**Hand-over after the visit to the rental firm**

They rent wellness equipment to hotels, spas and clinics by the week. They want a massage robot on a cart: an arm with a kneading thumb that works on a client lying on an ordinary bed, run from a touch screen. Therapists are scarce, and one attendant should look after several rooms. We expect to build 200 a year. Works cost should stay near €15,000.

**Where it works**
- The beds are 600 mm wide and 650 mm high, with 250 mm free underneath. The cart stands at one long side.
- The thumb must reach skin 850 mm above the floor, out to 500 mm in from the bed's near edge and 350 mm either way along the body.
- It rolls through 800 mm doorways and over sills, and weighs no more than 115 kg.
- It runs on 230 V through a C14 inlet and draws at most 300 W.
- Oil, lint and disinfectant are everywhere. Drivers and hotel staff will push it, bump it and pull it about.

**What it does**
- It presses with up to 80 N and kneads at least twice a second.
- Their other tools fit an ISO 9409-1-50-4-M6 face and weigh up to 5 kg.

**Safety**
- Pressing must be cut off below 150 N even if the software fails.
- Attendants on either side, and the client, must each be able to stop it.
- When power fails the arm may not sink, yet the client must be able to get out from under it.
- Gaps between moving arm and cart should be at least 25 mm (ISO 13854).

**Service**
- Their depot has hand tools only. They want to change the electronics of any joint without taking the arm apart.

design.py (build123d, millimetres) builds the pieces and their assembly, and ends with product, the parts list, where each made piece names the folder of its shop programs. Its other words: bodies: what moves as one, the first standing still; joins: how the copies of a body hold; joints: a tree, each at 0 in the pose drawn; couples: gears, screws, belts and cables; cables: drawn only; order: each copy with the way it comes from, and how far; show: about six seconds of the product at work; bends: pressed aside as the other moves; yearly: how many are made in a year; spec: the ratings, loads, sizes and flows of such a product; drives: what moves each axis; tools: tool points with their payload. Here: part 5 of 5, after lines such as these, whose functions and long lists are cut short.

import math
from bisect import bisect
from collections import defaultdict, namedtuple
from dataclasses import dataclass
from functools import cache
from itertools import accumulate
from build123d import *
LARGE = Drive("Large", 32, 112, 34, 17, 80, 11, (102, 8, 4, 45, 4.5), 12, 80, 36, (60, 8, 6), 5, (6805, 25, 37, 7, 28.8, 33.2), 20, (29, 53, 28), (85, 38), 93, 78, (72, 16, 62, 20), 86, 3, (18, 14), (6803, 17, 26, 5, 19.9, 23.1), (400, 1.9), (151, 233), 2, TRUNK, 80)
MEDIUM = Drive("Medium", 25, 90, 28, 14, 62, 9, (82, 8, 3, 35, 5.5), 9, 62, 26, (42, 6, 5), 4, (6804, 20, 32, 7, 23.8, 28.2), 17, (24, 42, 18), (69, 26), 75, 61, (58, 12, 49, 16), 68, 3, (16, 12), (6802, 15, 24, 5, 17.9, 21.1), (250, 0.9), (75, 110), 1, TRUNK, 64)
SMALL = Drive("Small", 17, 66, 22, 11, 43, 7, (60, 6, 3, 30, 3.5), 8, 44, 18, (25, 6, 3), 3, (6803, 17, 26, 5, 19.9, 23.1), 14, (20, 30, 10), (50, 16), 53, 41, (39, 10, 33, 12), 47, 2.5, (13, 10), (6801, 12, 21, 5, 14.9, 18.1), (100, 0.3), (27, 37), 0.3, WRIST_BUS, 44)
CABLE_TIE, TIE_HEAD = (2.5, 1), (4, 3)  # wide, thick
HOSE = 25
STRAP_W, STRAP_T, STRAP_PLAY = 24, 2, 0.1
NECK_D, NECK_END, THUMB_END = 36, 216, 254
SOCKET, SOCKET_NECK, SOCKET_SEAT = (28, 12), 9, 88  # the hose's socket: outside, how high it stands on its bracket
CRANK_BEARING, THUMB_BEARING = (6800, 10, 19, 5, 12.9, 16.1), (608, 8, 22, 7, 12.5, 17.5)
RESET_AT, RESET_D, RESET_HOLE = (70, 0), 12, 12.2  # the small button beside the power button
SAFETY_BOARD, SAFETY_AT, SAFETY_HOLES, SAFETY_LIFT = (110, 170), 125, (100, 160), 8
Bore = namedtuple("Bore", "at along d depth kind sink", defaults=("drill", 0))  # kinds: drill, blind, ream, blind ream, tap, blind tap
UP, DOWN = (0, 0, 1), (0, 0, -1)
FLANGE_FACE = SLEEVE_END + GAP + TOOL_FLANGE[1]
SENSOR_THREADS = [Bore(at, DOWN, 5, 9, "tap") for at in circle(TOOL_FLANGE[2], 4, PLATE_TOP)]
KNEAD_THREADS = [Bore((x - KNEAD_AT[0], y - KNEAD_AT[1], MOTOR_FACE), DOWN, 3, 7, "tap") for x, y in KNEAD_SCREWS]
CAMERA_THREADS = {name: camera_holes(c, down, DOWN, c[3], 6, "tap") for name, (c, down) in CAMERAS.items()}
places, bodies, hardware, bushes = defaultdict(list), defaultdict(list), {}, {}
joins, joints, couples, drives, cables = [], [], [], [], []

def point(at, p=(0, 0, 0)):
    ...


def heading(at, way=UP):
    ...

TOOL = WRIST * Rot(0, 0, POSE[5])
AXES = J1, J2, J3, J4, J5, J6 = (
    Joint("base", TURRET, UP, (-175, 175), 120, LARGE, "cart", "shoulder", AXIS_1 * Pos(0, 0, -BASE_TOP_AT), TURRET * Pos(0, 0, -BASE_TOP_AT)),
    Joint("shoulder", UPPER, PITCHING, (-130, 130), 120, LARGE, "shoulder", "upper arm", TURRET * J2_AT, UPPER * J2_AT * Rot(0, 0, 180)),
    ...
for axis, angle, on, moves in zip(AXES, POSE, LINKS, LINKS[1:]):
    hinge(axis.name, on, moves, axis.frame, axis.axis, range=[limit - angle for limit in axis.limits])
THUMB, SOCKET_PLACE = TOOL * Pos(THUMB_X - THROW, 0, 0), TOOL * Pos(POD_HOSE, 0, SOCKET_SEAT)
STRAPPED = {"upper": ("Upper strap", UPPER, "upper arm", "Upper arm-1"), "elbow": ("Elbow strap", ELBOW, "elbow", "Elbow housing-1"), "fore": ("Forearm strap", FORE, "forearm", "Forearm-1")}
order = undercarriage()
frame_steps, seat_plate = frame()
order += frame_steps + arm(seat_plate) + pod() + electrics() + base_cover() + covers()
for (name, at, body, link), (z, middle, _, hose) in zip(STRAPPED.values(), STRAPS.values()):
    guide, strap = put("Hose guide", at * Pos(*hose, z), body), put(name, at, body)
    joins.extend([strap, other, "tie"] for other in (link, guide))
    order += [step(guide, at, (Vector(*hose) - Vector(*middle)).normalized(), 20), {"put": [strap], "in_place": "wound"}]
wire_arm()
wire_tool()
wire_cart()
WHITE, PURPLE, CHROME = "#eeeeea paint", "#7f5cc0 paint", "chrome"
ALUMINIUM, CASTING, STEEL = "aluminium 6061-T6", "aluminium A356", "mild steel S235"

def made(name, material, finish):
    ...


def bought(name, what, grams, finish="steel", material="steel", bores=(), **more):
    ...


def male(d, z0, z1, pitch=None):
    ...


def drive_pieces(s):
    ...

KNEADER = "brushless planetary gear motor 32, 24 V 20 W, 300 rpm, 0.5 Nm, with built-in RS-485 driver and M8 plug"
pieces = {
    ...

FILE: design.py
    **bought("Power button", "push button 22, one normally open contact, 24 V 1 A", 30, "#2a1a1c plastic", "PA6", threads=male(22, 0, -14)),
    **bought("Reset button", f"push button {RESET_D}, one changeover contact, 24 V 1 A", 9, "stainless steel", "stainless steel", threads=male(RESET_D, 0, -12, 1.5)),
    **bought("Panel nut", "panel nut M22 x 1", 2, "black plastic", "PA6", [Bore((0, 0, 0), DOWN, 22, 4, "tap")]),
    **bought("Earth lug", "crimped ring terminal M5 for the earth wire, 1.5 mm2", 1.5, material="copper"), **bought("Lock washer", "serrated lock washer DIN 6798 M5", 0.3, "zinc steel", "spring steel"),
    **bought("Hose socket", "push-pull panel socket M22 x 1, keyed, 19 poles, 3 A", 16, "grey plastic", "PA6", threads=male(22, 0, SOCKET_NECK)),
    **bought("Hose plug", f"push-pull plug with sprung latches, keyed, 19 poles, 3 A, with a swivel cuff for {HOSE} ribbed hose", 14, "#9a9c98 plastic", "PA6"), **bought("Hose grommet", f"grommet for {HOSE} ribbed hose", 3, "black rubber", "rubber EPDM"),
    "Washer": {"bought": "ISO7089 M5"}, "Standoff": {"bought": f"STANDOFF M3x{SAFETY_LIFT}"}, "Cord gland": {"bought": "GLAND M12"}, "Gland nut": {"bought": "ISO4035 M12x1.5"},
    **made("Arm base", ALUMINIUM, "aluminium"), **made("Upper arm", CASTING, WHITE), **made("Forearm", CASTING, WHITE), **made("Oval cover", "PA12", PURPLE),
    **made("Base ring", ALUMINIUM, CHROME), **made("Forearm ring", ALUMINIUM, CHROME), **made("Wrist sleeve", ALUMINIUM, "aluminium"), **made("Tool flange", ALUMINIUM, "aluminium"),
    **{k: v for n in ("Shoulder", "Elbow", "Wrist") for k, v in {**made(f"{n} housing", CASTING, WHITE), **made(f"{n} cap", "PA12", PURPLE), **made(f"{n} gasket", "foam", "white plastic"), **made(f"{n} ring", ALUMINIUM, CHROME), **made(f"{n} cover", "PA12", PURPLE)}.items()},
    **{k: v for name, *_ in STRAPPED.values() for k, v in bought(name, f"hook-and-loop strap {STRAP_W} x 400", 8, "#77797a fabric", "fabric").items()},
    **made("Hose guide", "acetal (POM)", "#77797a plastic"),
    **drive_pieces(LARGE), **drive_pieces(MEDIUM), **drive_pieces(SMALL),
    **{k: v for name in ("Trunk tie", "Wrist bus tie") for k, v in bought(name, f"cable tie {CABLE_TIE[0]} x 100, cut short", 0.1, "black plastic", "PA6").items()},
    **bought("Read head", "magnetic encoder read head module 3.3 V", 0.5, "black plastic", "copper"),
    **bought("Force sensor", "six-component force sensor 400 N 25 Nm with overload stops, 1 kHz, RS-485, 24 V 1 W, and a separate axial bridge with its own 4-20 mA transmitter", 170, "aluminium", "aluminium", SENSOR_THREADS),
    **bought("Depth camera", "depth and colour camera module, USB 5 V 2 W", 45, "black plastic", "aluminium", CAMERA_THREADS["depth"]),
    **bought("Thermal camera", "thermal camera module, USB 5 V 0.5 W", 15, "black plastic", "aluminium", CAMERA_THREADS["thermal"]),
    **bought("Kneading motor", KNEADER, 240, bores=KNEAD_THREADS), **bought("Kneading motor shaft", KNEADER, 8),
    **{f"{name} bearing {ring}": {"bought": f"BEARING {b[0]}"} for name, b in (("Crank", CRANK_BEARING), ("Thumb", THUMB_BEARING)) for ring in ("outer", "inner")},
    "Thumb washer": {"bought": "ISO7093 M4"},
    **made("Tool plate", ALUMINIUM, "aluminium"), **made("Motor plate", ALUMINIUM, "aluminium"), **made("Camera bracket", "aluminium 5052-H32", "aluminium"),
    **made("Pinion", "steel C45", "steel"), **made("Crank gear", "brass C360", "brass"), **made("Crank", "steel C45", "steel"), **made("Hose bracket", STEEL, "zinc steel"), **made("Lid post", ALUMINIUM, "aluminium"),
    **made("Pod nose", "PC-ABS", "#dedcd8 plastic"), **made("Pod hood", "PC-ABS", "#dedcd8 plastic"), **made("Thumb stem", ALUMINIUM, "#c8c8c6 paint"), **made("Thumb tip", "silicone", "white plastic"), **made("Neck seal", "silicone", "white plastic"),
    **hardware,
}


def move(angles, knead, seconds, **more):
    return {"move": {**{j.name: a for j, a in zip(AXES, angles)}, "knead": knead}, "seconds": seconds, **more}


product = {
    "name": "Massage robot on a cart",
    "yearly": 200,
    "pieces": pieces,
    "bodies": dict(bodies),
    # "glue" is retaining compound in round seats, solvent cement between ABS pieces, and the adhesive back of seals and gaskets
    "joins": joins,
    # The ranges are those of each joint alone; the controller keeps the arm off the cart.
    # The hose is 390 mm longer than its taut way, and slides in its guides: axis 4 draws 90 mm of that at either end, and no axis more than 160.
    # Axis 6 turns as far as the hose on the pod's lid is clear of the forearm, which lies in its way from both sides.
    "joints": joints,
    "couples": couples,
    "bends": [["Neck seal-1", "Pod nose-1"]],
    # The 48 V gives 14 A for 5 s: a large drive at its peak torque and full speed takes 13.6 A, at its rating 8.3 A.
    # The controller shares that among the axes, and keeps their mean over a minute within 130 W, which is what the 300 VA of the mains leave.
    "drives": drives,
    "tools": [{"on": "Tool flange-1", "at": point(TOOL, (0, 0, FLANGE_FACE)), "payload_kg": 5}],
    # Mains, 230 V 1.3 A: fused inlet with switch > isolating transformer > both supplies. Earth: inlet > a lug on the floor plate; a second lug > both supplies.
    # 24 V 5 A, logic supply: > computer, fans, arm controller, release battery, safety board; the computer feeds the screen, and through the hose the cameras, which are plugged in the pod.
    # LOGIC, 24 V 0.3 A: safety board, 1 A fuse > bus > each drive board's controller, transceiver and read heads, and the force sensor. No stop cuts it, so angles and force are known before the drives are armed.
    # SAFE, 24 V 2.5 A: safety board, through two force-guided relays in series > 2 A fuse > bus > each drive board's gate drivers and brake (blue and white leads);
    #   > 2 A fuse > hose > kneading motor. No motor can feed this line: when it opens, all torque is off and the brakes fall in, also while the arm comes down.
    # 48 V 7 A, 14 A for 5 s, drive supply: > safety board, 15 A fuse, soft-start switch that the same two relays hold on > bus, 1.5 mm2 on 15 A plugs, beyond axis 4 0.5 mm2 on 6.5 A plugs
    #   > each drive board's bridge > motor (orange, yellow and brown leads). Above 53 V the safety board switches the braking resistor in, which takes 410 W.
    # Stop chain, two channels: both stop buttons and the client's hand control, and in the first the resistor's thermostat. When it opens, the controller brakes the arm and lifts the thumb off the skin;
    #   the relays drop 0.5 to 2 s later, whatever it does. They drop at once if it stops pulsing two watchdogs, which it does on an encoder fault, a dead bus or an arm that doesn't slow down.
    # Force, two channels: at 100 N the controller backs the thumb off. The sensor's second bridge > hose (yellow lead) > comparators on the safety board, which drop the relays at once
    #   at 120 N (with another tool, at the trip that the depot sets for its weight), on a broken lead, or when the 48 V fails. The controller reads both bridges, and stops if they disagree.
    # Reset: the relays shut again only when the reset button is pressed and let go, none has stuck and the release battery is charged. The power button goes to the computer alone.
    # FREE, 24 V 0.4 A: release battery > 1 A fuse > the two relays, once they have dropped > both keys of the hand control > bus > brakes of axes 5 and 6.
    #   The pod then tips aside off the client, with or without mains. The brakes of axes 1 to 4, which carry the arm, stay shut.
    "cables": cables,
    "order": order,
    "show": [
        move((0, -14, -22, 9, -62, -22), 0, 1.2),  # lifts, and looks at the back
        move((18, 4, -12, 0, 8, 125), 0, 1.2),
        move((12, 9, -12, 0, 3, 60), 360, 0.8),  # sets the thumb down
        move((-20, 9, -12, 18, 3, -50), 1800, 2, steady=True),  # kneads along the spine
        move((0, 0, 0, 0, 0, 0), 2160, 1),
    ],
    "spec": {
        "grams": 100000,
        "volts": 230,
        "watts": 300,
        "loads": [{"on": "Thumb stem-1", "newtons": 80, "way": heading(TOOL, DOWN), "at": point(THUMB, (0, 0, NECK_END))}],
    },
}
